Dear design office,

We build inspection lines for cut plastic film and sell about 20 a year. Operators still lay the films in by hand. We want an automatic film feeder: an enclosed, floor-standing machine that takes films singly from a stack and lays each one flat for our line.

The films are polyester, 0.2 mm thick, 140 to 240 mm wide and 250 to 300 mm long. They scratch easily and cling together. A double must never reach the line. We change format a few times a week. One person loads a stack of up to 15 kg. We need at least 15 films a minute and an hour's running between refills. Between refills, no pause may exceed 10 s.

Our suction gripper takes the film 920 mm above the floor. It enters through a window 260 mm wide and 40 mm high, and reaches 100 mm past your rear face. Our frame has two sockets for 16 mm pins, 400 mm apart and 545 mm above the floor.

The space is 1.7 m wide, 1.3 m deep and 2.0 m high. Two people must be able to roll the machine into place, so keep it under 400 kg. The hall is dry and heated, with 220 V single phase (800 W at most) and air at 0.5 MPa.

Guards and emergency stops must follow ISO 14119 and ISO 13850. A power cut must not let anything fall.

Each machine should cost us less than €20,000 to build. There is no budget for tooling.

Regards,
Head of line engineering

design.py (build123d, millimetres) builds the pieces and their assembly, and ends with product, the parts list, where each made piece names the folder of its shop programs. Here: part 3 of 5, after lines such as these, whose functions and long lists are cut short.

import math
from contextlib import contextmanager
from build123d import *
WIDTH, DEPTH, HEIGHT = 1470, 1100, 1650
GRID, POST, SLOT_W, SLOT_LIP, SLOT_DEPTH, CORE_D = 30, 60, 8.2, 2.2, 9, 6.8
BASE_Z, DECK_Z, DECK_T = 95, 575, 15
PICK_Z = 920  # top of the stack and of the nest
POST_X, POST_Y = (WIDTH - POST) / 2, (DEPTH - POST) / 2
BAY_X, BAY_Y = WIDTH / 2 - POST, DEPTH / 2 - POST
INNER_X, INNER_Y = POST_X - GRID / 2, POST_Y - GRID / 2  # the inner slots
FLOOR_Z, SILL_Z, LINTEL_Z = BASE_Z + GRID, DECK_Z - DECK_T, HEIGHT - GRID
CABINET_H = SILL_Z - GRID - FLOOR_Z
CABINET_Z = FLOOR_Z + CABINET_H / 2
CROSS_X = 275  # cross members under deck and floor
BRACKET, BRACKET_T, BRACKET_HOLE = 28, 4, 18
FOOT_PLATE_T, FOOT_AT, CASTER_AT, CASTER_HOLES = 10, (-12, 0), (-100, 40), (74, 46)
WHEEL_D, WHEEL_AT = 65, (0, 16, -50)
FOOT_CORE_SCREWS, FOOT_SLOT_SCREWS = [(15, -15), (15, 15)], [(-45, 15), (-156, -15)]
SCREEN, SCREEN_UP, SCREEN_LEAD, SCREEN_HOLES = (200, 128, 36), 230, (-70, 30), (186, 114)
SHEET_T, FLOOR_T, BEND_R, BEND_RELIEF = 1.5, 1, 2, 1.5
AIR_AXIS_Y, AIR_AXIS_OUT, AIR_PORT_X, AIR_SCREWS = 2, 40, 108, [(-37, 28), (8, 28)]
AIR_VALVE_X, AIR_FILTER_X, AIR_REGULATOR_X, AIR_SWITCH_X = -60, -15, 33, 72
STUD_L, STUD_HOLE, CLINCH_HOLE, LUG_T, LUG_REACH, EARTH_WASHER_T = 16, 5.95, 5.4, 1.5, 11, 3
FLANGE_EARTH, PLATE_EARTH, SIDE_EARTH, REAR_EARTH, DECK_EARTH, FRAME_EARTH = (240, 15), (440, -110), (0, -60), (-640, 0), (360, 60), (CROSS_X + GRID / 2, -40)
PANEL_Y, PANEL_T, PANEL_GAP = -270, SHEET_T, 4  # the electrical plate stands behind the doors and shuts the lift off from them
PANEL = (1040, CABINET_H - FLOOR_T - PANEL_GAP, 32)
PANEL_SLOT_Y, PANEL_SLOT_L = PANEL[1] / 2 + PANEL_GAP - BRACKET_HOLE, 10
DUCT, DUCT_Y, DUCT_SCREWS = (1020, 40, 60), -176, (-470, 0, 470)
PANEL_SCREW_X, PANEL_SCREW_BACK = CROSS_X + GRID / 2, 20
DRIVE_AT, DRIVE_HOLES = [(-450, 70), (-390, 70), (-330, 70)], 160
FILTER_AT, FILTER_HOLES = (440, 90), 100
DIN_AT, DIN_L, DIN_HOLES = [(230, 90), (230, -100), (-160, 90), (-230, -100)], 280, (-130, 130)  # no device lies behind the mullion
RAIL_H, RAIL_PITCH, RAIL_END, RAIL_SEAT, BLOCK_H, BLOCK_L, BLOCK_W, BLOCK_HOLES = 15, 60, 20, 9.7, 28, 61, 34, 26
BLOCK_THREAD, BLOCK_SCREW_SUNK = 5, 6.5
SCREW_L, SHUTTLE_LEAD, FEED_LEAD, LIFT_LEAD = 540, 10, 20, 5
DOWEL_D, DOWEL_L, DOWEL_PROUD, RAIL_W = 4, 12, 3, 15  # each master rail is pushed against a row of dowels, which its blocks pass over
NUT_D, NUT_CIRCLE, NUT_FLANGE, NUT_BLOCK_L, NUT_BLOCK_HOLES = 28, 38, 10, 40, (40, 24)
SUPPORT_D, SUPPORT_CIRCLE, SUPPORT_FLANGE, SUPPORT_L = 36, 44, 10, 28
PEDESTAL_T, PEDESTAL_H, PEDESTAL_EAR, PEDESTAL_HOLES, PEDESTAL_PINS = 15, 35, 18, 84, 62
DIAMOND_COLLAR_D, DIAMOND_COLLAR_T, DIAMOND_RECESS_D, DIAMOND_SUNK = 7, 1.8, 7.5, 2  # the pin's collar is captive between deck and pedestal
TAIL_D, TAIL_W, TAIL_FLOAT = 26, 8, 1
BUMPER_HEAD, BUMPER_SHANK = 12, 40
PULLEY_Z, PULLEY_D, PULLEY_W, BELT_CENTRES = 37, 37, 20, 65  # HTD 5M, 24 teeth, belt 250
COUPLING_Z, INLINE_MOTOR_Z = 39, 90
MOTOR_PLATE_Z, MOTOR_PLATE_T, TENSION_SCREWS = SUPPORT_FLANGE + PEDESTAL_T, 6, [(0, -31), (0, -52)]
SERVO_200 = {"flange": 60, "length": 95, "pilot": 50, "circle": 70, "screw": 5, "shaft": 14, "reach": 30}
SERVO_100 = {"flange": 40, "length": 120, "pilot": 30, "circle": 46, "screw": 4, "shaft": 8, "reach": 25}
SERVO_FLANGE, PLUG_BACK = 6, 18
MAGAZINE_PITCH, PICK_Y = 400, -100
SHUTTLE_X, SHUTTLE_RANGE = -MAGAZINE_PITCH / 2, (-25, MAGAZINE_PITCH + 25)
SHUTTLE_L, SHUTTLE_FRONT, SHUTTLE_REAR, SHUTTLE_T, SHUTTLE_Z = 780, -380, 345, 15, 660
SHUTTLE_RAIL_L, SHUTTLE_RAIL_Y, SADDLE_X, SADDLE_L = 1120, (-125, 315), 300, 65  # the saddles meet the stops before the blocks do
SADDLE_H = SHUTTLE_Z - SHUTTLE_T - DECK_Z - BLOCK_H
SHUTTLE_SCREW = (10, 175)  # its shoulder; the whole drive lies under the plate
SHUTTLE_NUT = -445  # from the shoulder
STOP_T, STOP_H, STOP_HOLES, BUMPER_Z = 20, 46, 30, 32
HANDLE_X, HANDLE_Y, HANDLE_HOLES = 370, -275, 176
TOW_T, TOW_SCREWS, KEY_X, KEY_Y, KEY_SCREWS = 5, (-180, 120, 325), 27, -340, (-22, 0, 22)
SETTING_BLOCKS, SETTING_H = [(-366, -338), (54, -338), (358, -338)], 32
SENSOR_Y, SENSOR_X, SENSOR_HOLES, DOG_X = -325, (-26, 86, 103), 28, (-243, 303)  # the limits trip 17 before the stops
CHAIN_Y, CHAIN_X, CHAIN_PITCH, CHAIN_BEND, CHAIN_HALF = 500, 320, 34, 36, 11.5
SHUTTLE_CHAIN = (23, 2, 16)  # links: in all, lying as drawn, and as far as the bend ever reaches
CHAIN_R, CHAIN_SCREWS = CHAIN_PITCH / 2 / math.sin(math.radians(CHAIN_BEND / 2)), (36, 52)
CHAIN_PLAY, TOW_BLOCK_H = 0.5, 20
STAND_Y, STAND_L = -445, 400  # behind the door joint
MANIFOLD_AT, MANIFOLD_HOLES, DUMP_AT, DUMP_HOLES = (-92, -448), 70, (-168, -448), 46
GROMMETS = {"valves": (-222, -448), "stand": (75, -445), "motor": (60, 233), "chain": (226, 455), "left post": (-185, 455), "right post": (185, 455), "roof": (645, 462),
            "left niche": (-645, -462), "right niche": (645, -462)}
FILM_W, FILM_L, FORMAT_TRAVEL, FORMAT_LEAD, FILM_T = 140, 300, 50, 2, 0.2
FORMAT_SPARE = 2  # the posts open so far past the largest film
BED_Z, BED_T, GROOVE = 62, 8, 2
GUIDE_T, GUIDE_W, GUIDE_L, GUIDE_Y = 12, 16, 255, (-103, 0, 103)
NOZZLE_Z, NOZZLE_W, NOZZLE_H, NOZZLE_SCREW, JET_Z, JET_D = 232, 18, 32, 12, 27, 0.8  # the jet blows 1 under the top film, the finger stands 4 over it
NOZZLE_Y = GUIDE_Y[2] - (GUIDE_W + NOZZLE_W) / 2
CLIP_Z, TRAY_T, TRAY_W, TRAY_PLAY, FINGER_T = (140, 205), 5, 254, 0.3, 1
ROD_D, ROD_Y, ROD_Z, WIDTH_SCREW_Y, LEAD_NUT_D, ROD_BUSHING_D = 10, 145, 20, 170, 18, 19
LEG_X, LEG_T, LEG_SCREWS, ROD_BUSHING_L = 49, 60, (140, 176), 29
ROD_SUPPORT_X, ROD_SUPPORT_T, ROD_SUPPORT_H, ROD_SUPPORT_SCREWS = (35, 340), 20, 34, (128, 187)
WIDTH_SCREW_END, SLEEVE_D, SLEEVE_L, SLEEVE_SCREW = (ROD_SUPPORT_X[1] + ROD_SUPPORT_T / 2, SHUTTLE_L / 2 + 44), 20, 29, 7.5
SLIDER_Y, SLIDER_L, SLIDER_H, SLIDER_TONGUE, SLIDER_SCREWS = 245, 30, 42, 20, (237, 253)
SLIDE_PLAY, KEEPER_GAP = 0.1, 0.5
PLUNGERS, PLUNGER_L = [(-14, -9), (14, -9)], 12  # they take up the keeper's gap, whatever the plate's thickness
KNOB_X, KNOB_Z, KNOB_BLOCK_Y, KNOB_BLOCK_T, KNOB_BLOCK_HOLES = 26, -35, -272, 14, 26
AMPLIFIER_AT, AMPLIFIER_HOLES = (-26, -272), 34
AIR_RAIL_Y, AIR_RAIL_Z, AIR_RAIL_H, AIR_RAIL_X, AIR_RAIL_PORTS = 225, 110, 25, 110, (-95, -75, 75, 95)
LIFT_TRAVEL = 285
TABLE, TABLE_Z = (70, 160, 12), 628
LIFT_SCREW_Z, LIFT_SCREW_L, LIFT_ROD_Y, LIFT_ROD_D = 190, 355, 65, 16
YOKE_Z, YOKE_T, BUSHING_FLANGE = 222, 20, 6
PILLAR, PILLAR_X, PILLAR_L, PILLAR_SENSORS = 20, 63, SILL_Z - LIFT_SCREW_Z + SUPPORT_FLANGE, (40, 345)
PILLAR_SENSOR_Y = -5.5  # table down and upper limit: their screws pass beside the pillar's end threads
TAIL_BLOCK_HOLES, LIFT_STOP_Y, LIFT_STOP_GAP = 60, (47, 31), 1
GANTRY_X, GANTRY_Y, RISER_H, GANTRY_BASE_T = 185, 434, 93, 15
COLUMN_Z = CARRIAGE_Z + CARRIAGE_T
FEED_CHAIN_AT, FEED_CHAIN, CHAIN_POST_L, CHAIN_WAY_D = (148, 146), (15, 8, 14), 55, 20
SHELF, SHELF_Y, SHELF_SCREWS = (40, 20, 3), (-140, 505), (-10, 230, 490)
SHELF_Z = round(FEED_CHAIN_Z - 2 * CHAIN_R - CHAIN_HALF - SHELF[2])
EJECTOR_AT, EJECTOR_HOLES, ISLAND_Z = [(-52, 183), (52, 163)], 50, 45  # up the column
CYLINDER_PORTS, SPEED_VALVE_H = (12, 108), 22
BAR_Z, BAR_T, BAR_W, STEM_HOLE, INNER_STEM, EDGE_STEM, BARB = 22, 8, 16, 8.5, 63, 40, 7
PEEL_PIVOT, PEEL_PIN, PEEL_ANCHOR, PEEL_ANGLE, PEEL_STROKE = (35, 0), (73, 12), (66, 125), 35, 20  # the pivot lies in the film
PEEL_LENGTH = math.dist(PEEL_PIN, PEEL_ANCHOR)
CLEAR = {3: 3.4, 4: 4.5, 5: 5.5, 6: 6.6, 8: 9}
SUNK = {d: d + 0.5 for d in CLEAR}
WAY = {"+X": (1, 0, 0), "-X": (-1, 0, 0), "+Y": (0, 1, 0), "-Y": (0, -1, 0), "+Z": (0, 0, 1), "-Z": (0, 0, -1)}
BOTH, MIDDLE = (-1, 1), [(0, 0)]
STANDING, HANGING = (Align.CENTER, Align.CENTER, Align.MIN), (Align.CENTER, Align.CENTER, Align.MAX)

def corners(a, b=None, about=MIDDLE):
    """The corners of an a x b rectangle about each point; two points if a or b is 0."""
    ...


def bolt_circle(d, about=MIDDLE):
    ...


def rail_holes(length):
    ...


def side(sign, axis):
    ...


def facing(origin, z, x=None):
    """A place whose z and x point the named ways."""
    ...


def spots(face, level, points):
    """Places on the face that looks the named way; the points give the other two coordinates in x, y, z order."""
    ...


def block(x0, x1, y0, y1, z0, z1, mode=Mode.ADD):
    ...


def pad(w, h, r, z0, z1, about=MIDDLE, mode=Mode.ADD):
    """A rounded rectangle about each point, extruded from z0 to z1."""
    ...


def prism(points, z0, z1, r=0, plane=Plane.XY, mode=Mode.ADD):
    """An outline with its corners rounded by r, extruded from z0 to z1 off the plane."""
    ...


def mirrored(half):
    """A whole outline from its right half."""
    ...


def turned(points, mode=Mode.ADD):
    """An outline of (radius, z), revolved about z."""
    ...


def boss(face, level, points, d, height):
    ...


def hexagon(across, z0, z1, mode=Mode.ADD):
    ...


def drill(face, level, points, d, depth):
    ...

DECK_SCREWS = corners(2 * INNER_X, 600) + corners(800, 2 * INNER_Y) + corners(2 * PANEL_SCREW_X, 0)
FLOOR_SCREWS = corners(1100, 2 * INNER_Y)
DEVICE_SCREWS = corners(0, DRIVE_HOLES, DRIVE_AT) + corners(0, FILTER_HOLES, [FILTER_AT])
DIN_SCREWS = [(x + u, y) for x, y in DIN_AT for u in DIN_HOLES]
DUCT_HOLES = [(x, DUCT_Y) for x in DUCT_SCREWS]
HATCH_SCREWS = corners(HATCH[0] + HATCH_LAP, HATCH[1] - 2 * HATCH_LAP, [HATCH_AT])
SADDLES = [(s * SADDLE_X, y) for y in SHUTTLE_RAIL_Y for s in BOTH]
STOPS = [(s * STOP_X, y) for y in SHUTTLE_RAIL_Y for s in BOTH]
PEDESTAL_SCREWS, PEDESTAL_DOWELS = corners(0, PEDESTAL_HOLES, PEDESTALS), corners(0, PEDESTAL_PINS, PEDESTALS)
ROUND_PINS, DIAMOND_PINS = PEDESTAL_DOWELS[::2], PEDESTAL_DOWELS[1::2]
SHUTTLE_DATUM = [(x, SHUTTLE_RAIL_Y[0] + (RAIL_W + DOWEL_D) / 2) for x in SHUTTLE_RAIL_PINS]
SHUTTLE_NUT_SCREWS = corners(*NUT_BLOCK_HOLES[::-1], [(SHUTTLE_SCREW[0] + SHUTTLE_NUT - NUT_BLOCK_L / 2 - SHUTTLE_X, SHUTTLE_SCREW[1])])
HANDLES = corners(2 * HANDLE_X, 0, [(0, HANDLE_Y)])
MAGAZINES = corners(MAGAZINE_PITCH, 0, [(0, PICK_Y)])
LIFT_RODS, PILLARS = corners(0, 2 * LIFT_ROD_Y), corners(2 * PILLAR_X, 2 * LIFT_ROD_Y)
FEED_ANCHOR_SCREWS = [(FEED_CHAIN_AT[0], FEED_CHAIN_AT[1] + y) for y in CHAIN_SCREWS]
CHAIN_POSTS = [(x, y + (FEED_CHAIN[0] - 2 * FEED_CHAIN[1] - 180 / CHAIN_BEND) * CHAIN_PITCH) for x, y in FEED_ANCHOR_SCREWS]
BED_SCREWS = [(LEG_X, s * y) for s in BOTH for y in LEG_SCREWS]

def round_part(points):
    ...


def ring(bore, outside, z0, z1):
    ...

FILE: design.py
def make_peel_rod():
    with BuildPart() as rod:
        boss("-Z", -34 - PEEL_STROKE, MIDDLE, 9.9, 8)
        boss("-Z", -60, MIDDLE, 3.95, PEEL_LENGTH - 76)
        prism(mirrored([(4.5, -PEEL_LENGTH - 5), (4.5, 19 - PEEL_LENGTH)]), -7, 7, 3, Plane.XZ)
        block(-5, 5, -4.1, 4.1, -PEEL_LENGTH - 5, 12 - PEEL_LENGTH, Mode.SUBTRACT)
        drill("+Y", 7, [(0, -PEEL_LENGTH)], 4.05, 14)
    return rod.part


def make_cup():
    return round_part([(9.3, 0), (10, 0), (5, 5), (5, 12), (2.5, 12), (2.5, 7), (1, 7), (1, 3.5)])


def make_cup_stem(top):
    with BuildPart() as stem:  # plunger and sleeve as one
        turned([(1, 7), (2.5, 7), (2.9, 9), (2.55, 9), (2.55, 12), (4, 12), (4, top), (2, top), (2, top + BARB), (1, top + BARB)])
    return stem.part


def make_elbow():
    with BuildPart() as elbow:  # its thread points to -z, its tube leaves along +x
        turned([(0, -4), (2.5, -4), (2.5, 0), (4.5, 0), (4.5, 15), (0, 15)])
        boss("+X", 0, [(0, 10)], 8, 14)
        drill("+X", 14, [(0, 10)], 4, 15)
        drill("-Z", -4, MIDDLE, 2, 14)
    return elbow.part


def make_speed_valve():
    with BuildPart() as valve:  # a twin banjo: the line comes in at +x and goes on at -x; the pilot's socket is on top
        turned([(0, -4), (2.5, -4), (2.5, 0), (4.5, 0), (4.5, SPEED_VALVE_H), (0, SPEED_VALVE_H)])
        boss("+X", -14, [(0, 10)], 8, 28)
        drill("+X", 14, [(0, 10)], 4, 28)
        drill("-Z", -4, MIDDLE, 2, 14)
        drill("+Z", SPEED_VALVE_H, MIDDLE, 4, 8)
    return valve.part


def make_inlet_elbow():
    with BuildPart() as elbow:
        turned([(0, -5), (4, -5), (4, 0), (6.5, 0), (6.5, 17), (0, 17)])
        boss("+X", 0, [(0, 10)], 11, 18)
        drill("+X", 18, [(0, 10)], 6, 19)
        drill("-Z", -5, MIDDLE, 4.5, 15)
    return elbow.part


def make_tube_clip():
    with BuildPart() as clip:
        block(0, 1, -7, 7, -7, 7)
        pad(9, 10, 2, -4, 4, [(4.5, 0)])
        drill("+Z", 4, [(4.5, 0)], 4.5, 8)
    return clip.part


def device(w, h, depth, holes, d, ear=4):
    """A case on z = 0 with a mounting flange that takes in the holes."""
    with BuildPart() as case:
        pad(w, h, 2, 0, depth)
        pad(max(w, *(2 * abs(x) + 2 * d + 2 for x, _ in holes)), max(h, *(2 * abs(y) + 2 * d + 2 for _, y in holes)), 2, 0, ear)
        drill("+Z", ear, holes, CLEAR[d], ear)
    return case.part


def make_valve_island():
    with BuildPart() as island:
        add(device(58, 50, 18, corners(MANIFOLD_HOLES, 0), 4))
        valves = [(x, 0) for x in (-21, -7, 7, 21)]
        pad(12, 54, 1, 18, 42, valves)
        boss("-Y", -27, corners(0, 11, [(x, 30) for x, _ in valves]), 9, 8)
    return island.part


def make_dump_valve():
    with BuildPart() as valve:
        add(device(34, 44, 26, corners(DUMP_HOLES, 0), 4))
        pad(24, 28, 3, 26, 48)
    return valve.part


def make_ejector():
    with BuildPart() as ejector:  # its body stands out along +x beside the column
        pad(30, 64, 2, 0, 4, [(8, 0)])
        pad(34, 92, 3, 0, 22, [(39, 0)])
        drill("+Z", 4, corners(0, EJECTOR_HOLES), CLEAR[4], 4)
        for s in BOTH:
            boss(side(s, "Y"), s * 46, [(31, 11), (47, 11)], 10, 8)
    return ejector.part


def make_air_unit():
    """Lockout valve, filter head, regulator and pressure switch along x, with an elbow to the wall at each end; z = 0 is the pipe's axis."""
    with BuildPart() as unit:
        boss("+X", -AIR_PORT_X, MIDDLE, 14, 2 * AIR_PORT_X)
        boss("-Z", 9, corners(2 * AIR_PORT_X, 0), 16, 36)
        pad(40, 42, 4, -20, 20, [(AIR_VALVE_X, -5)])
        pad(36, 50, 4, -20, 20, [(AIR_FILTER_X, 8)])
        pad(40, 44, 4, -20, 20, [(AIR_REGULATOR_X, -4)])
        pad(24, 28, 3, -14, 14, [(AIR_SWITCH_X, 0)])
        boss("+Y", 18, [(AIR_REGULATOR_X, 0)], 34, 12)
        boss("-Y", -26, [(AIR_VALVE_X, 0)], 16, 8)
        drill("+Z", 20, [(AIR_VALVE_X - 9, 5)], 12, 1.5)
        for x in (-92, 86):  # the elbows' hexagons
            prism([(9.8 * math.cos(k * math.tau / 6), 9.8 * math.sin(k * math.tau / 6)) for k in range(6)], x, x + 8, 0, Plane.YZ)
        for x, y in AIR_SCREWS:
            block(x - 3, x + 3, -20, 20, -AIR_AXIS_OUT, 22)
            pad(14, 64, 3, -AIR_AXIS_OUT, 7 - AIR_AXIS_OUT, [(x, 4)])
        drill("-Z", -AIR_AXIS_OUT, AIR_SCREWS, 5, 7)
        drill("+Z", 20, [(AIR_REGULATOR_X, -12)], 10, 8)
        drill("+Y", 14, [(AIR_SWITCH_X, 0)], 10, 7)
    return unit.part


def make_lockout_knob():
    with BuildPart() as knob:
        turned([(0, 0), (19.5, 0), (19.5, 22), (18, 24), (18, 35), (14, 38), (8, 38), (8, 36), (0, 36)])
        block(16, 29, -3, 3, 20, 32)
        drill("+Y", 3, [(24, 26)], 5, 6)
    return knob.part


def make_filter_bowl():
    return round_part([(0, 0), (16, 0), (16, 42), (8, 52), (8, 60), (5, 60), (5, 66), (7, 66), (7, 74), (0, 74)])


def make_regulator_knob():
    return round_part([(0, 0), (12, 0), (12, 18), (15, 18), (14, 44), (11, 47), (0, 47)])


def make_gauge():
    return round_part([(0, -7), (5, -7), (5, 0), (22, 2), (22, 22), (18.5, 22), (18.5, 18), (0, 18)])


def make_gauge_dial():
    with BuildPart() as dial:
        Cylinder(18.5, 2, align=STANDING)
        with Locations((0, 0, 2)):
            Box(24, 1.6, 1.6, rotation=(0, 0, 30))
            with PolarLocations(15.5, 11, -45, 297):
                Box(4, 0.8, 1, mode=Mode.SUBTRACT)
    return dial.part


def make_pressure_switch():
    with BuildPart() as switch:
        pad(24, 22, 3, 0, 48)
        boss("-Z", 0, MIDDLE, 10, 6)
        boss("+Z", 48, MIDDLE, 10, 8)
        block(-7, 7, -11, -10, 24, 32, Mode.SUBTRACT)
    return switch.part


def make_bulkhead(bore):
    with BuildPart() as fitting:
        hexagon(20, 0, 6)
        turned([(0, -12), (8, -12), (8, 6), (9.5, 6), (9.5, 18), (7, 22), (0, 22)])
        drill("+Z", 22, MIDDLE, bore, 34)
    return fitting.part


# ---------------------------------------------------------------- Bought: controls

def make_proximity_switch(height):
    return device(14, 20, height, corners(0, SENSOR_HOLES), 3)


def make_amplifier():
    return device(26, 14, 22, corners(AMPLIFIER_HOLES, 0), 3)


def make_nest_sensor():
    return ring(0, 12, -42, 0)


def make_stand_unit(nose):
    with BuildPart() as unit:  # it looks along +x
        add(device(40, 30, 20, corners(0, 44), 6))
        boss("+X", 20, [(0, 11)], 12, nose)
    return unit.part


def make_reed_switch():
    with BuildPart() as switch:
        Box(4, 4, 22)
    return switch.part


def make_servo_drive():
    with BuildPart() as drive:
        add(device(42, 148, 130, corners(0, DRIVE_HOLES), 4))
        pad(16, 30, 1, 130, 142, [(0, -48), (0, 0), (0, 48)])
    return drive.part


def make_noise_filter():
    return device(52, 86, 40, corners(0, FILTER_HOLES), 4)


def make_din_rail():
    with BuildPart() as rail:  # EN 60715, 35 x 7.5
        prism(mirrored([(13.5, 0), (13.5, 6.5), (17.5, 6.5), (17.5, 7.5), (12.5, 7.5), (12.5, 1)]), -DIN_L / 2, DIN_L / 2, 0, Plane.YZ)
        drill("+Z", 1, [(x, 0) for x in DIN_HOLES], CLEAR[4], 1)
    return rail.part


def make_wire_duct():
    length, half, depth = DUCT[0], DUCT[1] / 2, DUCT[2]
    wall = [(half, 0), (half, depth - 6), (half - 0.6, depth - 6), (half - 0.6, depth - 4), (half, depth - 4), (half, depth), (half - 1.5, depth), (half - 1.5, 1.5)]
    with BuildPart() as duct:  # slotted in its upper wall only
        prism(mirrored(wall), -length / 2, length / 2, 0, Plane.YZ)
        with Locations((0, half, 8)), GridLocations(20, 0, int(length / 20), 1):
            Box(8, 4, depth, align=STANDING, mode=Mode.SUBTRACT)
        block(140, 360, 0, half, 8, depth, Mode.SUBTRACT)  # fingers broken out under the terminals
        drill("+Z", 1.5, [(x, 0) for x in DUCT_SCREWS], CLEAR[4], 1.5)
    return duct.part


def make_duct_cover():
    half = DUCT[1] / 2
    with BuildPart() as cover:
        prism(mirrored([(half, 0), (half, -4), (half - 0.6, -4), (half, -6), (half + 1.2, -6), (half + 1.2, 1.2)]), -DUCT[0] / 2, DUCT[0] / 2, 0, Plane.YZ)
    return cover.part


def make_din_device(w, h, depth):
    with BuildPart() as case:
        prism(mirrored([(h / 2, 4), (h / 2, depth - 16), (h / 2 - 14, depth - 16), (h / 2 - 14, depth)]), -w / 2, w / 2, 0, Plane.YZ)
        prism(mirrored([(18, 4), (16.9, 6.5), (17.5, 6.5), (17.5, 7.5)]), -w / 2, w / 2, 0, Plane.YZ, Mode.SUBTRACT)
        with Locations((0, 0, depth - 16)), GridLocations(10, h - 14, int(w // 10), 2):
            Box(5, 5, 8, mode=Mode.SUBTRACT)
    return case.part


def make_touch_screen():
    with BuildPart() as screen:
        pad(*SCREEN[:2], 6, 0, SCREEN[2])
        pad(154, 88, 1, SCREEN[2] - 1, SCREEN[2], mode=Mode.SUBTRACT)
        boss("-Z", 0, [SCREEN_LEAD], 19, 7)
        drill("-Z", 0, corners(*SCREEN_HOLES), 4, 8)
    return screen.part


def make_panel_button(collar, head):
    return round_part([(0, -42), (10, -42), (10, -16), (11, -16), (11, 0), (collar / 2, 0), (collar / 2, 6), (9, 8), (9, 14), (head / 2, 14), (head / 2, 20), (head / 2 - 5, 24), (0, 24)])


def make_isolator():
    with BuildPart() as isolator:
        add(make_panel_button(40, 44))
        pad(64, 64, 6, 0, 5)
        pad(10, 52, 3, 14, 36)
    return isolator.part


# ---------------------------------------------------------------- Putting it together

PLACES, BODIES, GROUPS, STEPS, PROFILES = {}, {"frame": []}, [], [[]], []
JOINS, JOINTS, COUPLES, LOOPS, DRIVES, TOOLS, CABLES, EARTH_LUGS, FLOWS = [], [], [], [], [], [], [], [], []


class Site:
    """A frame of reference on one body. Copies are placed in it in the order in which they are fitted."""

    def __init__(self, body="frame", base=Location()):
        self.body, self.base = body, base

    def at(self, place=Location(), body=None):
        return Site(body or self.body, self.base * place)

    def point(self, *p):
        return [round(v, 3) for v in (self.base * Pos(*p)).position]

    def way(self, way):
        return [round(v, 4) for v in (self.base * Pos(*WAY.get(way, way))).position - self.base.position]

    def copy(self, piece, place=Location()):
        PLACES.setdefault(piece, []).append(self.base * place)
        BODIES.setdefault(self.body, []).append(f"{piece}-{len(PLACES[piece])}")
        return BODIES[self.body][-1]

    def step(self, names, way="+Z", travel=60, then=None):
        """They come from the named way; then: the move before that one, counted outward."""
        how = {"in_place": way} if way in ("wound", "threaded", "opened") else {"from": self.way(way), "travel": travel}
        if then:
            how = {"path": [[travel * v for v in self.way(way)], self.way(then)]}
        STEPS[-1].append({"put": names, **(how if STEPS[-1] else {})})
        return names

    def put(self, piece, place=Location(), way="+Z", travel=60):
        return self.step([self.copy(piece, place)], way, travel)[0]

    def fit(self, piece, face, level, points, travel=30, then=None):
        """Like pieces on a face, each with its z out of it."""
        return self.step([self.copy(piece, place) for place in spots(face, level, points)], face, travel, then)

    def screws(self, size, face, level, points, kind="Cap", then=None):
        return self.fit(f"{kind} screw {size}", face, level, points, int(size.split("x")[1]) + 2, then)

    @contextmanager
    def group(self, name, way="+Z", travel=100):
        """What is built on the bench, then fitted as one."""
        STEPS.append([])
        yield
        GROUPS.append({"group": name, "steps": STEPS.pop()})
        self.step(["@" + name], way, travel)

    def profile(self, piece, place, size, way="+Z", travel=80):
        """A profile of size (width, depth, length), which gets its slot nuts slid in before it is fitted."""
        name, nuts = self.copy(piece, place), []
        PROFILES.append((self.at(place), size, nuts))
        with self.group(name + " with nuts", way, travel):
            self.step([name])
            self.at(place).step(nuts, "+Z", size[2] + 20)
        return name

    def slot_nuts(self, face, level, points):
        """In the profile whose face lies at level."""
        for place in spots(face, level, points):
            spot = self.at(place)
            for bar, (w, h, length), nuts in PROFILES:
                x, y, z = (bar.base.inverse() * spot.base * Pos(0, 0, -5)).position
                if abs(x) < w / 2 and abs(y) < h / 2 and 0 < z < length:
                    nuts.append(Site(bar.body).copy("Slot nut", Plane(spot.base.position, bar.way("+Z"), spot.way("+Z")).location))

    def slot_screws(self, size, face, level, points, grip, kind="Cap", then=None):
        """Screws through a piece of thickness grip into slot nuts."""
        self.slot_nuts(face, level, points)
        self.screws(size, face, level + grip * sum(WAY[face]), points, kind, then)

    def bracket(self, corner, a, b, then=(90, 0, 90)):
        """A corner bracket whose legs run the ways a and b."""
        site = self.at(facing(corner, a, b))
        site.put("Corner bracket", way=(1, 0, 1), travel=20)
        site.slot_screws("M6x12", "+Z", 0, [(BRACKET_HOLE, 0)], BRACKET_T, then=then)
        site.slot_screws("M6x12", "+X", 0, [(0, BRACKET_HOLE)], BRACKET_T, then=then)

    def joint(self, name, kind, axis, limits=None, at=(0, 0, 0), **more):
        """A joint on this body; gives the site of the body that it moves, which has its name."""
        JOINTS.append({"name": name, "type": kind, "on": self.body, "moves": name, "at": self.point(*at), "axis": self.way(axis), **({"range": list(limits)} if limits else {}), **more})
        return self.at(body=name)

    def via(self, x, y, z, way):
        return [self.body, self.point(x, y, z), self.way(way)]


FRAME = Site()
DECK = FRAME.at(Pos(0, 0, DECK_Z))
LONG_RAIL, SHORT_RAIL = (POST, GRID, 2 * BAY_X), (POST, GRID, 2 * BAY_Y)

def rail_ring(z, up, cross):
    """Four rails between the posts, their brackets above (1) or below (-1), and cross members. Sill and lintel are drilled for the uprights."""
    rear, flank = ("Front rail", "Side rail") if up > 0 else ("Rear rail", "Niche rail")
    turn = 1 if z > DECK_Z else -1
    FRAME.profile("Front rail", facing((-BAY_X, -POST_Y, z), "+X"), LONG_RAIL, "-Y")
    FRAME.profile(rear, facing((-turn * BAY_X, POST_Y, z), side(turn, "X")), LONG_RAIL, "+Y")
    for s in BOTH:
        FRAME.profile(flank, facing((s * POST_X, s * turn * BAY_Y, z), side(-s * turn, "Y"), side(s, "X")), SHORT_RAIL, side(s, "X"))
        for t in BOTH:
            FRAME.bracket((s * BAY_X, t * INNER_Y, z + up * GRID / 2), side(up, "Z"), side(-s, "X"))
            FRAME.bracket((s * INNER_X, t * BAY_Y, z + up * GRID / 2), side(up, "Z"), side(-t, "Y"))
    for x in cross:
        FRAME.profile("Side rail", facing((x, -BAY_Y, z), "+Y"), SHORT_RAIL)
        for s, t in [(s, t) for s in BOTH for t in BOTH if s * x >= 0]:
            FRAME.bracket((x + s * GRID, t * BAY_Y, z), side(s, "X"), side(-t, "Y"))


def build_base():
    posts = [(s, t) for s in BOTH for t in BOTH]
    for s, t in posts:
        FRAME.profile("Post", facing((s * POST_X, t * POST_Y, BASE_Z), "+Z", side(s, "X")), (POST, POST, HEIGHT - BASE_Z))
    rail_ring(BASE_Z + GRID / 2, 1, (-CROSS_X, CROSS_X))
    for n, (s, t) in enumerate(posts, 1):
        flip, half = -s * t, FOOT_PLATE_T / 2
        plate, down = FRAME.at(facing((s * POST_X, t * POST_Y, BASE_Z - half), side(flip, "Z"), side(s, "X"))), side(-flip, "Z")
        plate.put("Foot plate", way=down)
        plate.screws("M8x25", down, -flip * half, FOOT_CORE_SCREWS)
        plate.slot_screws("M6x18", down, flip * half, FOOT_SLOT_SCREWS, FOOT_PLATE_T)
        foot = FRAME.at(Pos(*plate.point(*FOOT_AT, 0)[:2]))
        with foot.group(f"foot {n}", "-Z"):
            foot.put("Levelling foot")
            foot.fit("Foot nut", "+Z", BASE_Z - FOOT_PLATE_T - 14.8, MIDDLE, 70)
        caster = FRAME.at(facing(plate.point(*CASTER_AT, -flip * half), "+Z", side(-t, "X")))
        fork = caster.joint(f"caster swivel {n}", "hinge", "+Z", at=(0, 0, -9))
        wheel = fork.joint(f"caster {n}", "hinge", "+X", at=WHEEL_AT)
        caster.step([caster.copy("Caster plate"), fork.copy("Caster fork"), wheel.copy("Caster wheel", facing(WHEEL_AT, "+X"))], "-Z")
        caster.screws("M6x12", "-Z", -3, corners(*CASTER_HOLES))
    with FRAME.group("floor", travel=HEIGHT):
        floor = FRAME.put("Cabinet floor", Pos(0, 0, FLOOR_Z))
        JOINS.extend([nut, floor, "press"] for nut in FRAME.fit("Clinch nut", "-Z", FLOOR_Z, HATCH_SCREWS))
    FRAME.slot_screws("M6x8", "+Z", FLOOR_Z, FLOOR_SCREWS, FLOOR_T, "Button")
    rail_ring(SILL_Z - GRID / 2, -1, (-CROSS_X, CROSS_X))
    FRAME.profile("Mullion", Pos(0, -INNER_Y, FLOOR_Z), (GRID, GRID, CABINET_H), "-Y")
    for s in BOTH:
        FRAME.bracket((-GRID / 2, -INNER_Y, CABINET_Z + s * CABINET_H / 2), side(-s, "Z"), "-X")


CONTROLS = FRAME.at(facing((0, PANEL_Y, FLOOR_Z + FLOOR_T + PANEL[1] / 2), "-Y"))
DIN_DEVICES = {  # size, rail, places along the plate
    "Breaker": ((36, 84, 76), 0, [340]), "Contactor": ((45, 78, 90), 0, [270, 210]), "Power supply": ((40, 124, 116), 0, [120]),
    "Safety relay": ((23, 100, 114), 2, [-130]), "Brake relay": ((16, 80, 70), 2, [-100]),
    "PLC": ((220, 90, 86), 3, [-230]), "Terminal strip": ((200, 60, 50), 1, [240])}


def fit_earth_stud(site, sheet, t):
    """A flush self-clinching stud, with the lug and nut of its earth wire."""
    JOINS.append([site.put("Earth stud", way="-Z"), sheet, "press"])
    fit_earth_lug(site.at(Pos(0, 0, t)))
    site.fit("Nut M6", "+Z", t + LUG_T, MIDDLE)


def fit_earth_lug(site):
    site.put("Ring lug")
    EARTH_LUGS.append(site)


def fit_flange_stud(site, sheet, size, hand):
    fit_earth_stud(site.at(facing((hand * FLANGE_EARTH[0], -size[1] / 2, -FLANGE_EARTH[1]), "+Y")), sheet, SHEET_T)


def build_controls():
    with CONTROLS.group("electrical plate", "-Z", 60):
        plate = CONTROLS.put("Electrical plate")
        JOINS.extend([nut, plate, "press"] for nut in CONTROLS.fit("Clinch nut", "-Z", -PANEL_T, DEVICE_SCREWS + DIN_SCREWS + DUCT_HOLES))
        fit_earth_stud(CONTROLS.at(Pos(*PLATE_EARTH, -PANEL_T)), plate, PANEL_T)
        rails = CONTROLS.fit("DIN rail", "+Z", 0, DIN_AT)
        CONTROLS.screws("M4x6", "+Z", 1, DIN_SCREWS, "Button")
        CONTROLS.fit("Servo drive", "+Z", 0, DRIVE_AT)
        CONTROLS.fit("Noise filter", "+Z", 0, [FILTER_AT])
        CONTROLS.screws("M4x10", "+Z", 4, DEVICE_SCREWS)
        for piece, (_, rail, along) in DIN_DEVICES.items():
            JOINS.extend([name, rails[rail], "snap"] for name in CONTROLS.fit(piece, "+Z", 0, [(x, DIN_AT[rail][1]) for x in along]))
        duct = CONTROLS.put("Wire duct", Pos(0, DUCT_Y))
        CONTROLS.screws("M4x6", "+Z", 1.5, DUCT_HOLES, "Button")
        JOINS.append([CONTROLS.put("Duct cover", Pos(0, DUCT_Y, DUCT[2])), duct, "snap"])
    FRAME.slot_screws("M6x10", "+Z", FLOOR_Z, mirrored([(PANEL_SCREW_X, PANEL_Y + PANEL_SCREW_BACK)]), FLOOR_T + PANEL_T, "Button")
    for s in BOTH:
        FRAME.bracket((s * PANEL_SCREW_X, PANEL_Y, SILL_Z - GRID), "-Z", "-Y", (DEPTH / 2, 0, 0))
    CONTROLS.fit("Nut M6", "-Z", -PANEL_T, mirrored([(PANEL_SCREW_X, PANEL_SLOT_Y)]))
    FRAME.put("Floor hatch", Pos(0, 0, FLOOR_Z + FLOOR_T))
    FRAME.screws("M4x6", "+Z", FLOOR_Z + 2 * FLOOR_T, HATCH_SCREWS, "Button")


def fit_nut(site, axis, spindle, level):
    """The ball screw with its nut on it, the nut's flange screwed to what is there."""
    site.step([site.copy(f"{axis} nut", Pos(0, 0, level)), spindle.copy(f"{axis} screw")], travel=120)
    site.screws("M5x20", "+Z", level + NUT_FLANGE, bolt_circle(NUT_CIRCLE), "Button")


def fit_support(site, spindle):
    site.step([site.copy("Support housing"), spindle.copy("Support rings")], "-Z")
    site.screws("M4x16", "-Z", SUNK[4], bolt_circle(SUPPORT_CIRCLE))


def fit_tail_bearing(site, spindle, length, screw):
    place = Pos(0, 0, -length - TAIL_W)
    _, inner = site.step([site.copy("Tail outer ring", place), spindle.copy("Tail inner ring", place)], "-Z")
    JOINS.append([inner, screw, "press"])
    spindle.put("Circlip", place, "opened")


def fit_servo(site, rotor, piece, servo, plug, screw):
    """A motor with its flange on z = 0 of the site; gives its case and its rotor."""
    pair = site.step([site.copy(piece), site.at(body=rotor).copy(piece + " rotor")], "-Z")
    site.screws(screw, "-Z", -SERVO_FLANGE, bolt_circle(servo["circle"]))
    site.fit(plug, "+Y", servo["flange"] / 2, [(0, PLUG_BACK - servo["length"])])
    return pair


def fit_belt_drive(site, spindle, axis, piece, servo, plug, screw):
    """A motor beside the screw, with a 1:1 toothed belt."""
    rotor = site.joint(f"{axis.lower()} motor", "hinge", "+Z", at=(0, BELT_CENTRES, MOTOR_PLATE_Z))
    with site.group(f"{axis.lower()} motor on its plate"):
        site.put(f"{axis} motor plate", Pos(0, 0, MOTOR_PLATE_Z))
        pair = fit_servo(site.at(Pos(0, BELT_CENTRES, MOTOR_PLATE_Z)), rotor.body, piece, servo, plug, screw)
    site.screws("M5x16", "+Z", MOTOR_PLATE_Z + MOTOR_PLATE_T, TENSION_SCREWS)
    pulleys = []
    for shaft, y, bore in ((spindle, 0, 10), (rotor, BELT_CENTRES, servo["shaft"])):
        pulleys.append(shaft.put(f"Pulley bore {bore}", Pos(0, y, PULLEY_Z), travel=25))
        shaft.screws("M4x8", "+X", bore / 2 + 7.5, [(y, PULLEY_Z + PULLEY_W / 2)], "Set")
    COUPLES.append({"follows": rotor.body, "drive": spindle.body, "between": pulleys[::-1], "belt": site.put("Belt", Pos(0, 0, PULLEY_Z), "wound")})  # slipped on with the motor slid in
    return pair


def screw_axis(site, axis, lead, sense=1):
    """The right-hand screw's own hinge, which follows the slide."""
    name = axis.lower()
    COUPLES.append({"follows": f"{name} screw", "drive": name, "ratio": -sense * 360 / lead, "between": [f"{axis} screw-1", f"{axis} nut-1"], "unit": True})
    return site.joint(f"{name} screw", "hinge", "+Z")


def fit_switches(site, places, piece="Proximity switch"):
    for place in places:
        site.at(place).put(piece, travel=25)
        site.at(place).screws("M3x10", "+Z", 4, corners(0, SENSOR_HOLES))


def build_deck_and_lift():
    centre = FRAME.at(Pos(0, PICK_Y))
    lift = centre.joint("lift", "slide", "+Z", (0, LIFT_TRAVEL), (0, LIFT_ROD_Y, DECK_Z))
    drive = centre.at(facing((0, 0, LIFT_SCREW_Z), "-Z", "+Y"))
    spindle, yoke_top, foot = screw_axis(drive, "Lift", LIFT_LEAD, -1), YOKE_Z + YOKE_T, LIFT_SCREW_Z - SUPPORT_FLANGE
    with FRAME.group("deck", travel=HEIGHT):
        FRAME.put("Deck", Pos(0, 0, SILL_Z))
        fit_earth_lug(FRAME.at(facing((*DECK_EARTH, SILL_Z), "-Z")))
        FRAME.screws("M6x12", "-Z", SILL_Z - LUG_T, [DECK_EARTH])
        with centre.group("lift unit", "-Z"):
            drive.put("Lift base", Pos(0, 0, SUPPORT_FLANGE))
            fit_support(drive, spindle)
            with centre.group("lift yoke"):
                lift.put("Lift yoke", Pos(0, 0, YOKE_Z))
                for s, y, face, meets in zip(BOTH, LIFT_STOP_Y, (YOKE_Z, yoke_top), (foot, SILL_Z - LIFT_TRAVEL)):
                    for point in corners(0, 2 * y):
                        with lift.group(f"lift stop at {point[1]:g}", side(s, "Z")):
                            lift.fit("Bumper bolt", side(s, "Z"), meets - s * (LIFT_STOP_GAP + BUMPER_HEAD), [point])
                            lift.put("Thin nut M8", facing((*point, face), side(s, "Z")), side(-s, "Z"))
                fit_nut(lift, "Lift", spindle, yoke_top)
                for x, y in LIFT_RODS:
                    lift.step([lift.copy("Lift rod", Pos(x, y, yoke_top)), centre.copy("Ball bushing", Pos(x, y, SILL_Z))])
                lift.screws("M8x35", "-Z", YOKE_Z, LIFT_RODS)
            spindle.fit("Bearing nut", "+Z", SUPPORT_L, MIDDLE)
            motor = fit_belt_drive(drive, spindle, "Lift", "Lift servo", SERVO_100, "Angled plug", "M4x12")
            with centre.group("pillar with switches", "-X"):
                centre.put("Lift pillar", Pos(*PILLARS[1], foot))
                fit_switches(centre, spots("+X", PILLAR / 2 - PILLAR_X, [(LIFT_ROD_Y + PILLAR_SENSOR_Y, foot + z) for z in PILLAR_SENSORS]))
            centre.fit("Lift pillar", "+Z", foot, PILLARS[:1] + PILLARS[2:])
            centre.screws("M8x30", "-Z", foot - PEDESTAL_T, PILLARS)
            fit_tail_bearing(drive, spindle, LIFT_SCREW_L, "Lift screw-1")
            centre.put("Lift tail block", facing((0, 0, SILL_Z), "-Z"))
        centre.screws("M8x20", "+Z", DECK_Z - SUNK[8], PILLARS)
        centre.screws("M5x25", "-Z", SILL_Z - PEDESTAL_T, corners(TAIL_BLOCK_HOLES, 0))
        centre.screws("M4x16", "-Z", SILL_Z - BUSHING_FLANGE, bolt_circle(NUT_CIRCLE, LIFT_RODS))
        for piece, points, depth in (("Dowel", SHUTTLE_DATUM, DOWEL_L - DOWEL_PROUD), ("Dowel", ROUND_PINS, DOWEL_L / 2), ("Diamond pin", DIAMOND_PINS, DOWEL_L / 2 + DIAMOND_SUNK)):
            JOINS.extend([name, "Deck-1", "press"] for name in DECK.fit(piece, "+Z", -depth, points))  # the diamond pins with their lands along the screw
        JOINS.extend([name, "Deck-1", "snap"] for name in DECK.fit("Deck grommet", "+Z", 0, GROMMETS.values()))
    FRAME.slot_screws("M6x16", "+Z", SILL_Z, DECK_SCREWS, DECK_T - SUNK[6])
    earth = FRAME.at(facing((*FRAME_EARTH, SILL_Z - GRID), "-Z"))
    earth.put("Earth washer")  # it bridges the slot, on a spot scraped bright
    fit_earth_lug(earth.at(Pos(0, 0, EARTH_WASHER_T)))
    FRAME.slot_screws("M6x12", "-Z", SILL_Z - GRID, [FRAME_EARTH], EARTH_WASHER_T + LUG_T, "Button")
    for y in SHUTTLE_RAIL_Y:
        DECK.put("Shuttle rail", Pos(0, y))
        DECK.screws("M4x20", "+Z", RAIL_SEAT, [(x, y) for x in rail_holes(SHUTTLE_RAIL_L)])
    lift.put("Lift table", Pos(0, 0, TABLE_Z))
    lift.screws("M8x20", "+Z", TABLE_Z + TABLE[2] - SUNK[8], LIFT_RODS)
    DRIVES.append({"joint": "lift", "by": motor, "rated": 350, "peak": 1050, "speed": 200, "brake": True})  # 20 mm/s while it follows the stack
    TOOLS.append({"on": "Lift table-1", "at": centre.point(0, 0, TABLE_Z + TABLE[2]), "payload_kg": 15})


def build_shuttle():
    shuttle = FRAME.at(Pos(SHUTTLE_X, 0, SHUTTLE_Z)).joint("shuttle", "slide", "+X", SHUTTLE_RANGE, (0, SHUTTLE_RAIL_Y[0], DECK_Z + RAIL_H - SHUTTLE_Z))
    for y in SHUTTLE_RAIL_Y:
        shuttle.step([shuttle.copy("Shuttle block", Pos(s * SADDLE_X, y, DECK_Z - SHUTTLE_Z)) for s in BOTH], "-X", SHUTTLE_RAIL_L)
    for n, (x, y) in enumerate(STOPS, 1):
        stop = DECK.at(facing((x, y, 0), "+Z", side(-x, "X")))
        with stop.group(f"end stop {n}"):
            stop.put("End stop")
            stop.fit("Bumper bolt", "+X", STOP_T / 2, [(0, BUMPER_Z)], BUMPER_SHANK + 5)
            stop.fit("Thin nut M8", "-X", -STOP_T / 2, [(0, BUMPER_Z)])
        stop.screws("M5x50", "+Z", STOP_H - SUNK[5], corners(0, STOP_HOLES))
    drive = DECK.at(facing((*SHUTTLE_SCREW, PEDESTAL_H), "+X"))
    spindle, carrier = screw_axis(drive, "Shuttle", SHUTTLE_LEAD), drive.at(body="shuttle")
    with DECK.group("shuttle drive"):
        carrier.put("Shuttle nut block", Pos(0, 0, SHUTTLE_NUT))
        fit_nut(carrier, "Shuttle", spindle, SHUTTLE_NUT)
        with drive.group("shuttle bearing"):
            drive.put("Bearing pedestal", Pos(0, 0, SUPPORT_FLANGE))
            fit_support(drive, spindle)
        spindle.fit("Bearing nut", "+Z", SUPPORT_L, MIDDLE)
        fit_tail_bearing(drive, spindle, SCREW_L, "Shuttle screw-1")
        drive.put("Tail pedestal", Pos(0, 0, -SCREW_L - PEDESTAL_T), "-Z")
        spindle.put("Coupling", Pos(0, 0, COUPLING_Z))
        with drive.group("shuttle motor"):
            drive.put("Motor pedestal", Pos(0, 0, INLINE_MOTOR_Z - PEDESTAL_T))
            motor = fit_servo(drive.at(facing((0, 0, INLINE_MOTOR_Z), "-Z", "+Y")), spindle.body, "Axis servo", SERVO_200, "Angled plug", "M5x16")
        spindle.screws("M4x8", "+X", 12.5, [(0, COUPLING_Z + 8)], "Set")
        spindle.screws("M4x8", "+Y", 14.5, [(0, COUPLING_Z + 30)], "Set")
    DECK.screws("M6x30", "+Z", PEDESTAL_EAR, PEDESTAL_SCREWS)
    DRIVES.append({"joint": "shuttle", "by": motor, "rated": 360, "peak": 1080, "speed": 400, "brake": False})
    fit_switches(DECK, [Pos(x, SENSOR_Y) for x in SENSOR_X], "Shuttle switch")
    shuttle.fit("Saddle", "+Z", -SHUTTLE_T - SADDLE_H, SADDLES)
    with shuttle.group("magazine cassette"):
        shuttle.put("Shuttle plate")
        shuttle.put("Tow arm")
        shuttle.screws("M5x16", "+Z", TOW_T, [(0, y) for y in TOW_SCREWS])
        shuttle.fit("Tow key", "+Z", 0, corners(2 * KEY_X, 0, [(0, KEY_Y)]))
        shuttle.screws("M4x12", "+Z", TOW_T, corners(2 * KEY_X, 0, [(0, KEY_Y + y) for y in KEY_SCREWS]), "Button")
        shuttle.step([shuttle.copy("Setting block", Pos(*p, -SHUTTLE_T)) for p in SETTING_BLOCKS], "-Z")
        shuttle.screws("M5x16", "+Z", -SUNK[5], SETTING_BLOCKS)
        shuttle.fit("Switch dog", "-Z", -SHUTTLE_T, [(x, SENSOR_Y) for x in DOG_X])
        beds = build_width_setting(shuttle.at(Pos(0, PICK_Y)))
        shuttle.fit("Handle", "+Z", 0, HANDLES, 80)
        shuttle.screws("M8x30", "-Z", -SHUTTLE_T, corners(0, HANDLE_HOLES, HANDLES))
    shuttle.screws("M4x55", "+Z", -BLOCK_SCREW_SUNK, corners(BLOCK_HOLES, about=SADDLES))
    shuttle.screws("M5x20", "+Z", -SUNK[5], SHUTTLE_NUT_SCREWS)
    for n, place in enumerate(MAGAZINES):
        build_magazine(shuttle.at(Pos(*place)), n + 1, beds[2 * n:2 * n + 2])
    return shuttle, beds


def fit_rod_bushings(bed, leg, s):
    for end in BOTH:
        JOINS.append([*bed.fit("Rod bushing", side(end, "X"), LEG_X + end * LEG_T / 2, [(s * ROD_Y, ROD_Z)], 40), leg, "glue"])  # retaining compound


def build_width_setting(site):
    """Two coupled screws, each with a left and a right hand, move the four side plates; gives their sites, +x outward from each magazine's middle."""
    travel, collar, beds = FORMAT_TRAVEL + FORMAT_SPARE / 2, ROD_SUPPORT_X[0] - ROD_SUPPORT_T / 2 - 5 - SLIDE_PLAY, []
    shaft = site.at(facing((0, -WIDTH_SCREW_Y, ROD_Z), "+X", "+Z")).joint("width knob", "hinge", "+Z", (0, 360 * travel / FORMAT_LEAD))
    with site.group("width setting"):
        shaft.put("Screw coupling")
        for s, piece in zip(BOTH, ("Short width screw", "Long width screw")):
            with site.group(f"{piece.lower()} with its slides", side(s, "X")):
                screw = shaft.put(piece, facing((0, 0, 0), side(s, "Z")))
                site.fit("Guide rod", side(s, "X"), 0, corners(2 * ROD_Y, 0, [(0, ROD_Z)]))
                for hand, x in zip((-s, s), ROD_SUPPORT_X):
                    end = side(hand, "X")
                    bed = site.at(facing((s * MAGAZINE_PITCH / 2, 0, 0), "+Z", end)).joint(f"side plate {len(beds) + 1}", "slide", "+X", (0, travel), (LEG_X, ROD_Y, ROD_Z))
                    with site.group(f"leg with nut {len(beds) + 1}", end, MAGAZINE_PITCH):
                        leg = bed.put("Slide leg", Pos(LEG_X, 0) * Rot(0, 0, 90 + 90 * hand))
                        nut = bed.put("Width nut", facing((LEG_X, -hand * WIDTH_SCREW_Y, ROD_Z), "+X"), side(-hand, "X"))
                        fit_rod_bushings(bed, leg, -hand)
                    with site.group(f"rear leg {len(beds) + 1}", end, MAGAZINE_PITCH):
                        fit_rod_bushings(bed, bed.put("Slide leg", Pos(LEG_X, 0) * Rot(0, 0, 90 - 90 * hand)), hand)
                    site.step([site.copy("Rod support", Pos(s * x, 0) * Rot(0, 0, turn)) for turn in (0, 180)], end, 120)
                    JOINS.append([nut, leg, "press"])
                    COUPLES.append({"follows": bed.body, "drive": shaft.body, "ratio": FORMAT_LEAD / 360, "between": [nut, screw], "unit": True})
                    beds.append(bed)
                shaft.put("Set collar", Pos(0, 0, s * collar), side(-s, "Z"))
                shaft.screws("M4x8", "+X", ROD_D / 2 + 7.95, [(0, s * collar)], "Set")
        shaft.screws("M4x6", "+X", SLEEVE_D / 2, corners(0, 2 * SLEEVE_SCREW), "Set")
        site.screws("M4x8", "+Z", ROD_Z + ROD_D / 2 + 7.98, [p for x in ROD_SUPPORT_X for p in corners(2 * x, 2 * ROD_Y)], "Set")
        shaft.put("Star knob", Pos(0, 0, SHUTTLE_L / 2 + 6))
        shaft.screws("M4x8", "+X", 12, [(0, SHUTTLE_L / 2 + 31)], "Set")
    site.screws("M5x40", "+Z", ROD_SUPPORT_H - SUNK[5], [p for x in ROD_SUPPORT_X for y in ROD_SUPPORT_SCREWS for p in corners(2 * x, 2 * y)])
    return beds


def fit_end_post(site, name, screw):
    """The bar with a post on it, on the +y side of the site."""
    y = (FILM_L + GUIDE_T) / 2
    with site.group(name):
        site.put("Post bar", Pos(0, 0, BED_Z))
        site.put("Guide post", Pos(0, y, BED_Z - GROOVE) * Rot(0, 0, 90))
        site.screws("M6x25", "-Z", SLIDER_H, [(0, y)])
    site.screws(screw, "+Z", BED_Z - SUNK[5], [(0, v) for v in SLIDER_SCREWS])


def build_magazine(site, n, beds):
    x, travel, nozzles = (FILM_W + GUIDE_T) / 2, (-FORMAT_SPARE, FORMAT_TRAVEL), []
    front = site.at(Rot(0, 0, 180)).joint(f"front post {n}", "slide", "-Y", travel, (0, SLIDER_Y, 0))
    knob = site.at(facing((KNOB_X, KNOB_BLOCK_Y, KNOB_Z), "-Y", "-Z")).joint(f"length knob {n}", "hinge", "+Z", [360 * v / FORMAT_LEAD for v in travel])
    with site.group(f"length screw {n}", "-Y", 150):
        keeper = site.at(body=front.body).put("Keeper", Pos(0, -SLIDER_Y))
        nut = site.at(body=front.body).put("Length nut", facing((KNOB_X, -SLIDER_Y, KNOB_Z), "+Y"), "+Y")
        site.at(Pos(0, -SLIDER_Y), front.body).fit("Spring plunger", "+Z", -SHUTTLE_T - KEEPER_GAP, PLUNGERS)
        screw = knob.put("Length screw", travel=100)
        site.put("Knob block", Pos(KNOB_X, KNOB_BLOCK_Y, KNOB_Z), "-Y")
        knob.put("Round knob", Pos(0, 0, KNOB_BLOCK_T / 2 + SLIDE_PLAY))
        knob.screws("M4x8", "+X", 12, [(0, KNOB_BLOCK_T / 2 + SLIDE_PLAY + 8)], "Set")
    site.screws("M4x20", "+Z", -SUNK[4], corners(KNOB_BLOCK_HOLES, 0, [(KNOB_X, KNOB_BLOCK_Y)]))
    JOINS.append([nut, keeper, "press"])
    COUPLES.append({"follows": front.body, "drive": knob.body, "ratio": FORMAT_LEAD / 360, "between": [nut, screw], "unit": True})
    front.put("Slide tongue", Pos(0, SLIDER_Y))
    for end, name, screw in ((front, "front", "M5x80"), (site, "rear", "M5x65")):
        end.put("Bar spacer", Pos(0, SLIDER_Y))
        fit_end_post(end, f"{name} post {n} on its bar", screw)
    for bed in beds:
        with bed.group(f"{bed.body} with posts"):
            bed.put("Side plate", Pos(0, 0, BED_Z))
            posts = bed.fit("Guide post", "+Z", BED_Z - GROOVE, [(x, y) for y in GUIDE_Y])
            bed.screws("M6x16", "-Z", BED_Z - BED_T, [(x, y) for y in GUIDE_Y])
            for s, post in zip(BOTH, posts[::2]):
                nozzle = bed.at(Pos(x, s * NOZZLE_Y, NOZZLE_Z))
                nozzles.append((nozzle, nozzle.put("Nozzle", way="+X")))
                nozzle.screws("M4x30", side(-s, "Y"), -s * NOZZLE_W / 2, [(0, NOZZLE_SCREW)])
                nozzle.put("Elbow", facing((GUIDE_T / 2, 0, JET_Z), "+X", "-Z"), "+X")
                JOINS.extend([bed.put("Tube clip", Pos(x + GUIDE_T / 2, s * GUIDE_Y[2], z), "+X"), post, "glue"] for z in CLIP_Z)
        bed.screws("M5x16", "+Z", BED_Z - SUNK[5], BED_SCREWS)
    site.fit("Hex spacer", "+Z", 0, corners(2 * AIR_RAIL_X, 0, [(0, AIR_RAIL_Y)]))
    rail = site.at(Pos(0, AIR_RAIL_Y, AIR_RAIL_Z))
    with rail.group(f"air rail {n}"):
        rail.put("Air rail")
        for s in BOTH:
            rail.screws("M8x8", side(s, "X"), s * (AIR_RAIL_X + 14), [(-10, AIR_RAIL_H / 2)], "Set")
        rail.step([rail.copy("Elbow", facing((u, -20, AIR_RAIL_H / 2), "-Y", "-Z")) for u in AIR_RAIL_PORTS], "-Y")
        rail.put("Inlet elbow", facing((0, -20, AIR_RAIL_H / 2), "-Y", "-Z"), "-Y")
    rail.screws("M6x35", "+Z", AIR_RAIL_H, corners(2 * AIR_RAIL_X, 0))
    site.put("Empty sensor", Pos(*AMPLIFIER_AT))  # aimed up at the front of the lowered stack; the lift's encoder tells the last film
    site.screws("M3x10", "+Z", 4, corners(AMPLIFIER_HOLES, 0, [AMPLIFIER_AT]))
    stack = site.joint(f"tray {n}", "slide", "+Z", (0, TABLE_Z + TABLE[2] + LIFT_TRAVEL - SHUTTLE_Z - BED_Z), (0, (FILM_L + GUIDE_T) / 2, BED_Z), lifts_off=True)
    stack.put("Stack tray", Pos(0, 0, BED_Z), travel=GUIDE_L + 20)
    JOINS.extend([nozzle.put("Separator finger", Pos(0, 0, NOZZLE_H), travel=20), name, "glue"] for nozzle, name in nozzles)
    FLOWS.append({"of": "air", "bar": 5, "in": nozzle.point(GUIDE_T / 2 + 10, 0, JET_Z - 12), "out": nozzle.point(1 - GUIDE_T / 2, 0, JET_Z), "bore": JET_D})


def chain_angles(chain, travel):
    """The slope of each link when the free end has moved so far toward the bend: lying, round the bend, and back."""
    def pins(lying):
        def on_path(s):
            turn = min(max((s - lying) / CHAIN_R, 0), math.pi)
            return min(s, lying) + CHAIN_R * math.sin(turn) - max(s - lying - math.pi * CHAIN_R, 0), CHAIN_R * (1 - math.cos(turn))
        run = [0]
        for _ in range(chain[0]):
            s = run[-1] + CHAIN_PITCH
            for _ in range(6):
                s += CHAIN_PITCH - math.dist(on_path(s), on_path(run[-1]))
            run.append(s)
        return [on_path(s) for s in run]

    lying = chain[1] * CHAIN_PITCH
    end = pins(lying)[-1][0] + travel
    for _ in range(6):
        lying += (end - pins(lying)[-1][0]) / 2
    points = pins(lying)
    return [math.degrees(math.atan2(abs(b[1] - a[1]), b[0] - a[0])) for a, b in zip(points, points[1:])]


def chain_bends(chain, travel):
    slopes = chain_angles(chain, travel)
    return [b - a for a, b in zip([0, *slopes], slopes)]


def build_chain(site, name, chain, mover, screw):
    """From its anchor at the site to the body that moves; gives the site of each link."""
    along, links = site.way("+X"), []
    site.put("Chain anchor")
    site.screws("M4x12", "+Z", -8.5, [(-x, 0) for x in CHAIN_SCREWS], "Button")
    for n, bend in enumerate(chain_bends(chain, 0)):  # the first link never lifts
        links.append(site.joint(f"{name} {n}", "hinge", "-Y", (round(-CHAIN_PLAY - bend, 1), round(CHAIN_BEND - bend, 1)), limp=True).at(Rot(0, -bend, 0)) if n else site)
        links[-1].put("Chain link", way="threaded")  # the links snap together
        site = links[-1].at(Pos(CHAIN_PITCH, 0))
    LOOPS.append({"between": [mover, site.body], "type": "slot", "along": along, "at": site.point(0, 0, 0), "axis": site.way("+Y")})
    site.at(body=mover).put("Chain driver", way="threaded")
    site.at(body=mover).screws(screw, "-Z", 8.5, [(x, 0) for x in CHAIN_SCREWS], "Button")
    return links


def build_shuttle_chain(shuttle):
    shuttle.put("Tow block", Pos(0, CHAIN_Y, TOW_T))
    return build_chain(DECK.at(Pos(CHAIN_X, CHAIN_Y, CHAIN_HALF)), "chain", SHUTTLE_CHAIN, shuttle.body, "M4x30")


def build_feed_chain(feed):
    feed.fit("Chain post", "+Z", COLUMN_Z, CHAIN_POSTS)
    links = build_chain(FRAME.at(facing((*FEED_CHAIN_AT, SHELF_Z + SHELF[2] + CHAIN_HALF), "+Z", "-Y")), "feed chain", FEED_CHAIN, feed.body, "M4x12")
    FRAME.fit("Nut M4", "-Z", SHELF_Z, FEED_ANCHOR_SCREWS)
    return links


def build_deck_fittings():
    DECK.profile("Stand", Pos(0, STAND_Y), (GRID, GRID, STAND_L))
    for s, piece in zip(BOTH, ("Ioniser", "Stack sensor")):
        DECK.bracket((s * GRID / 2, STAND_Y, 0), "+Z", side(s, "X"))
        unit = FRAME.at(facing((s * GRID / 2, STAND_Y, PICK_Z), side(s, "X")))
        unit.put(piece)
        unit.slot_screws("M6x12", "+Z", 0, corners(0, 44), 4)
    for piece, at, holes in (("Valve island", MANIFOLD_AT, MANIFOLD_HOLES), ("Dump valve", DUMP_AT, DUMP_HOLES)):
        DECK.put(piece, Pos(*at))
        DECK.screws("M4x12", "+Z", 4, corners(holes, 0, [at]))


def fit_grease_pan(piece, size, at, screws, back):
    pan = FRAME.at(facing((-GANTRY_X - (GRID + size[1]) / 2, *at), "-Z", "+Y"))
    pan.put(piece, way="-Y")
    pan.screws("M4x10", "-Y", size[1] / 2 - SHEET_T, [(x, -back) for x in screws], "Button")
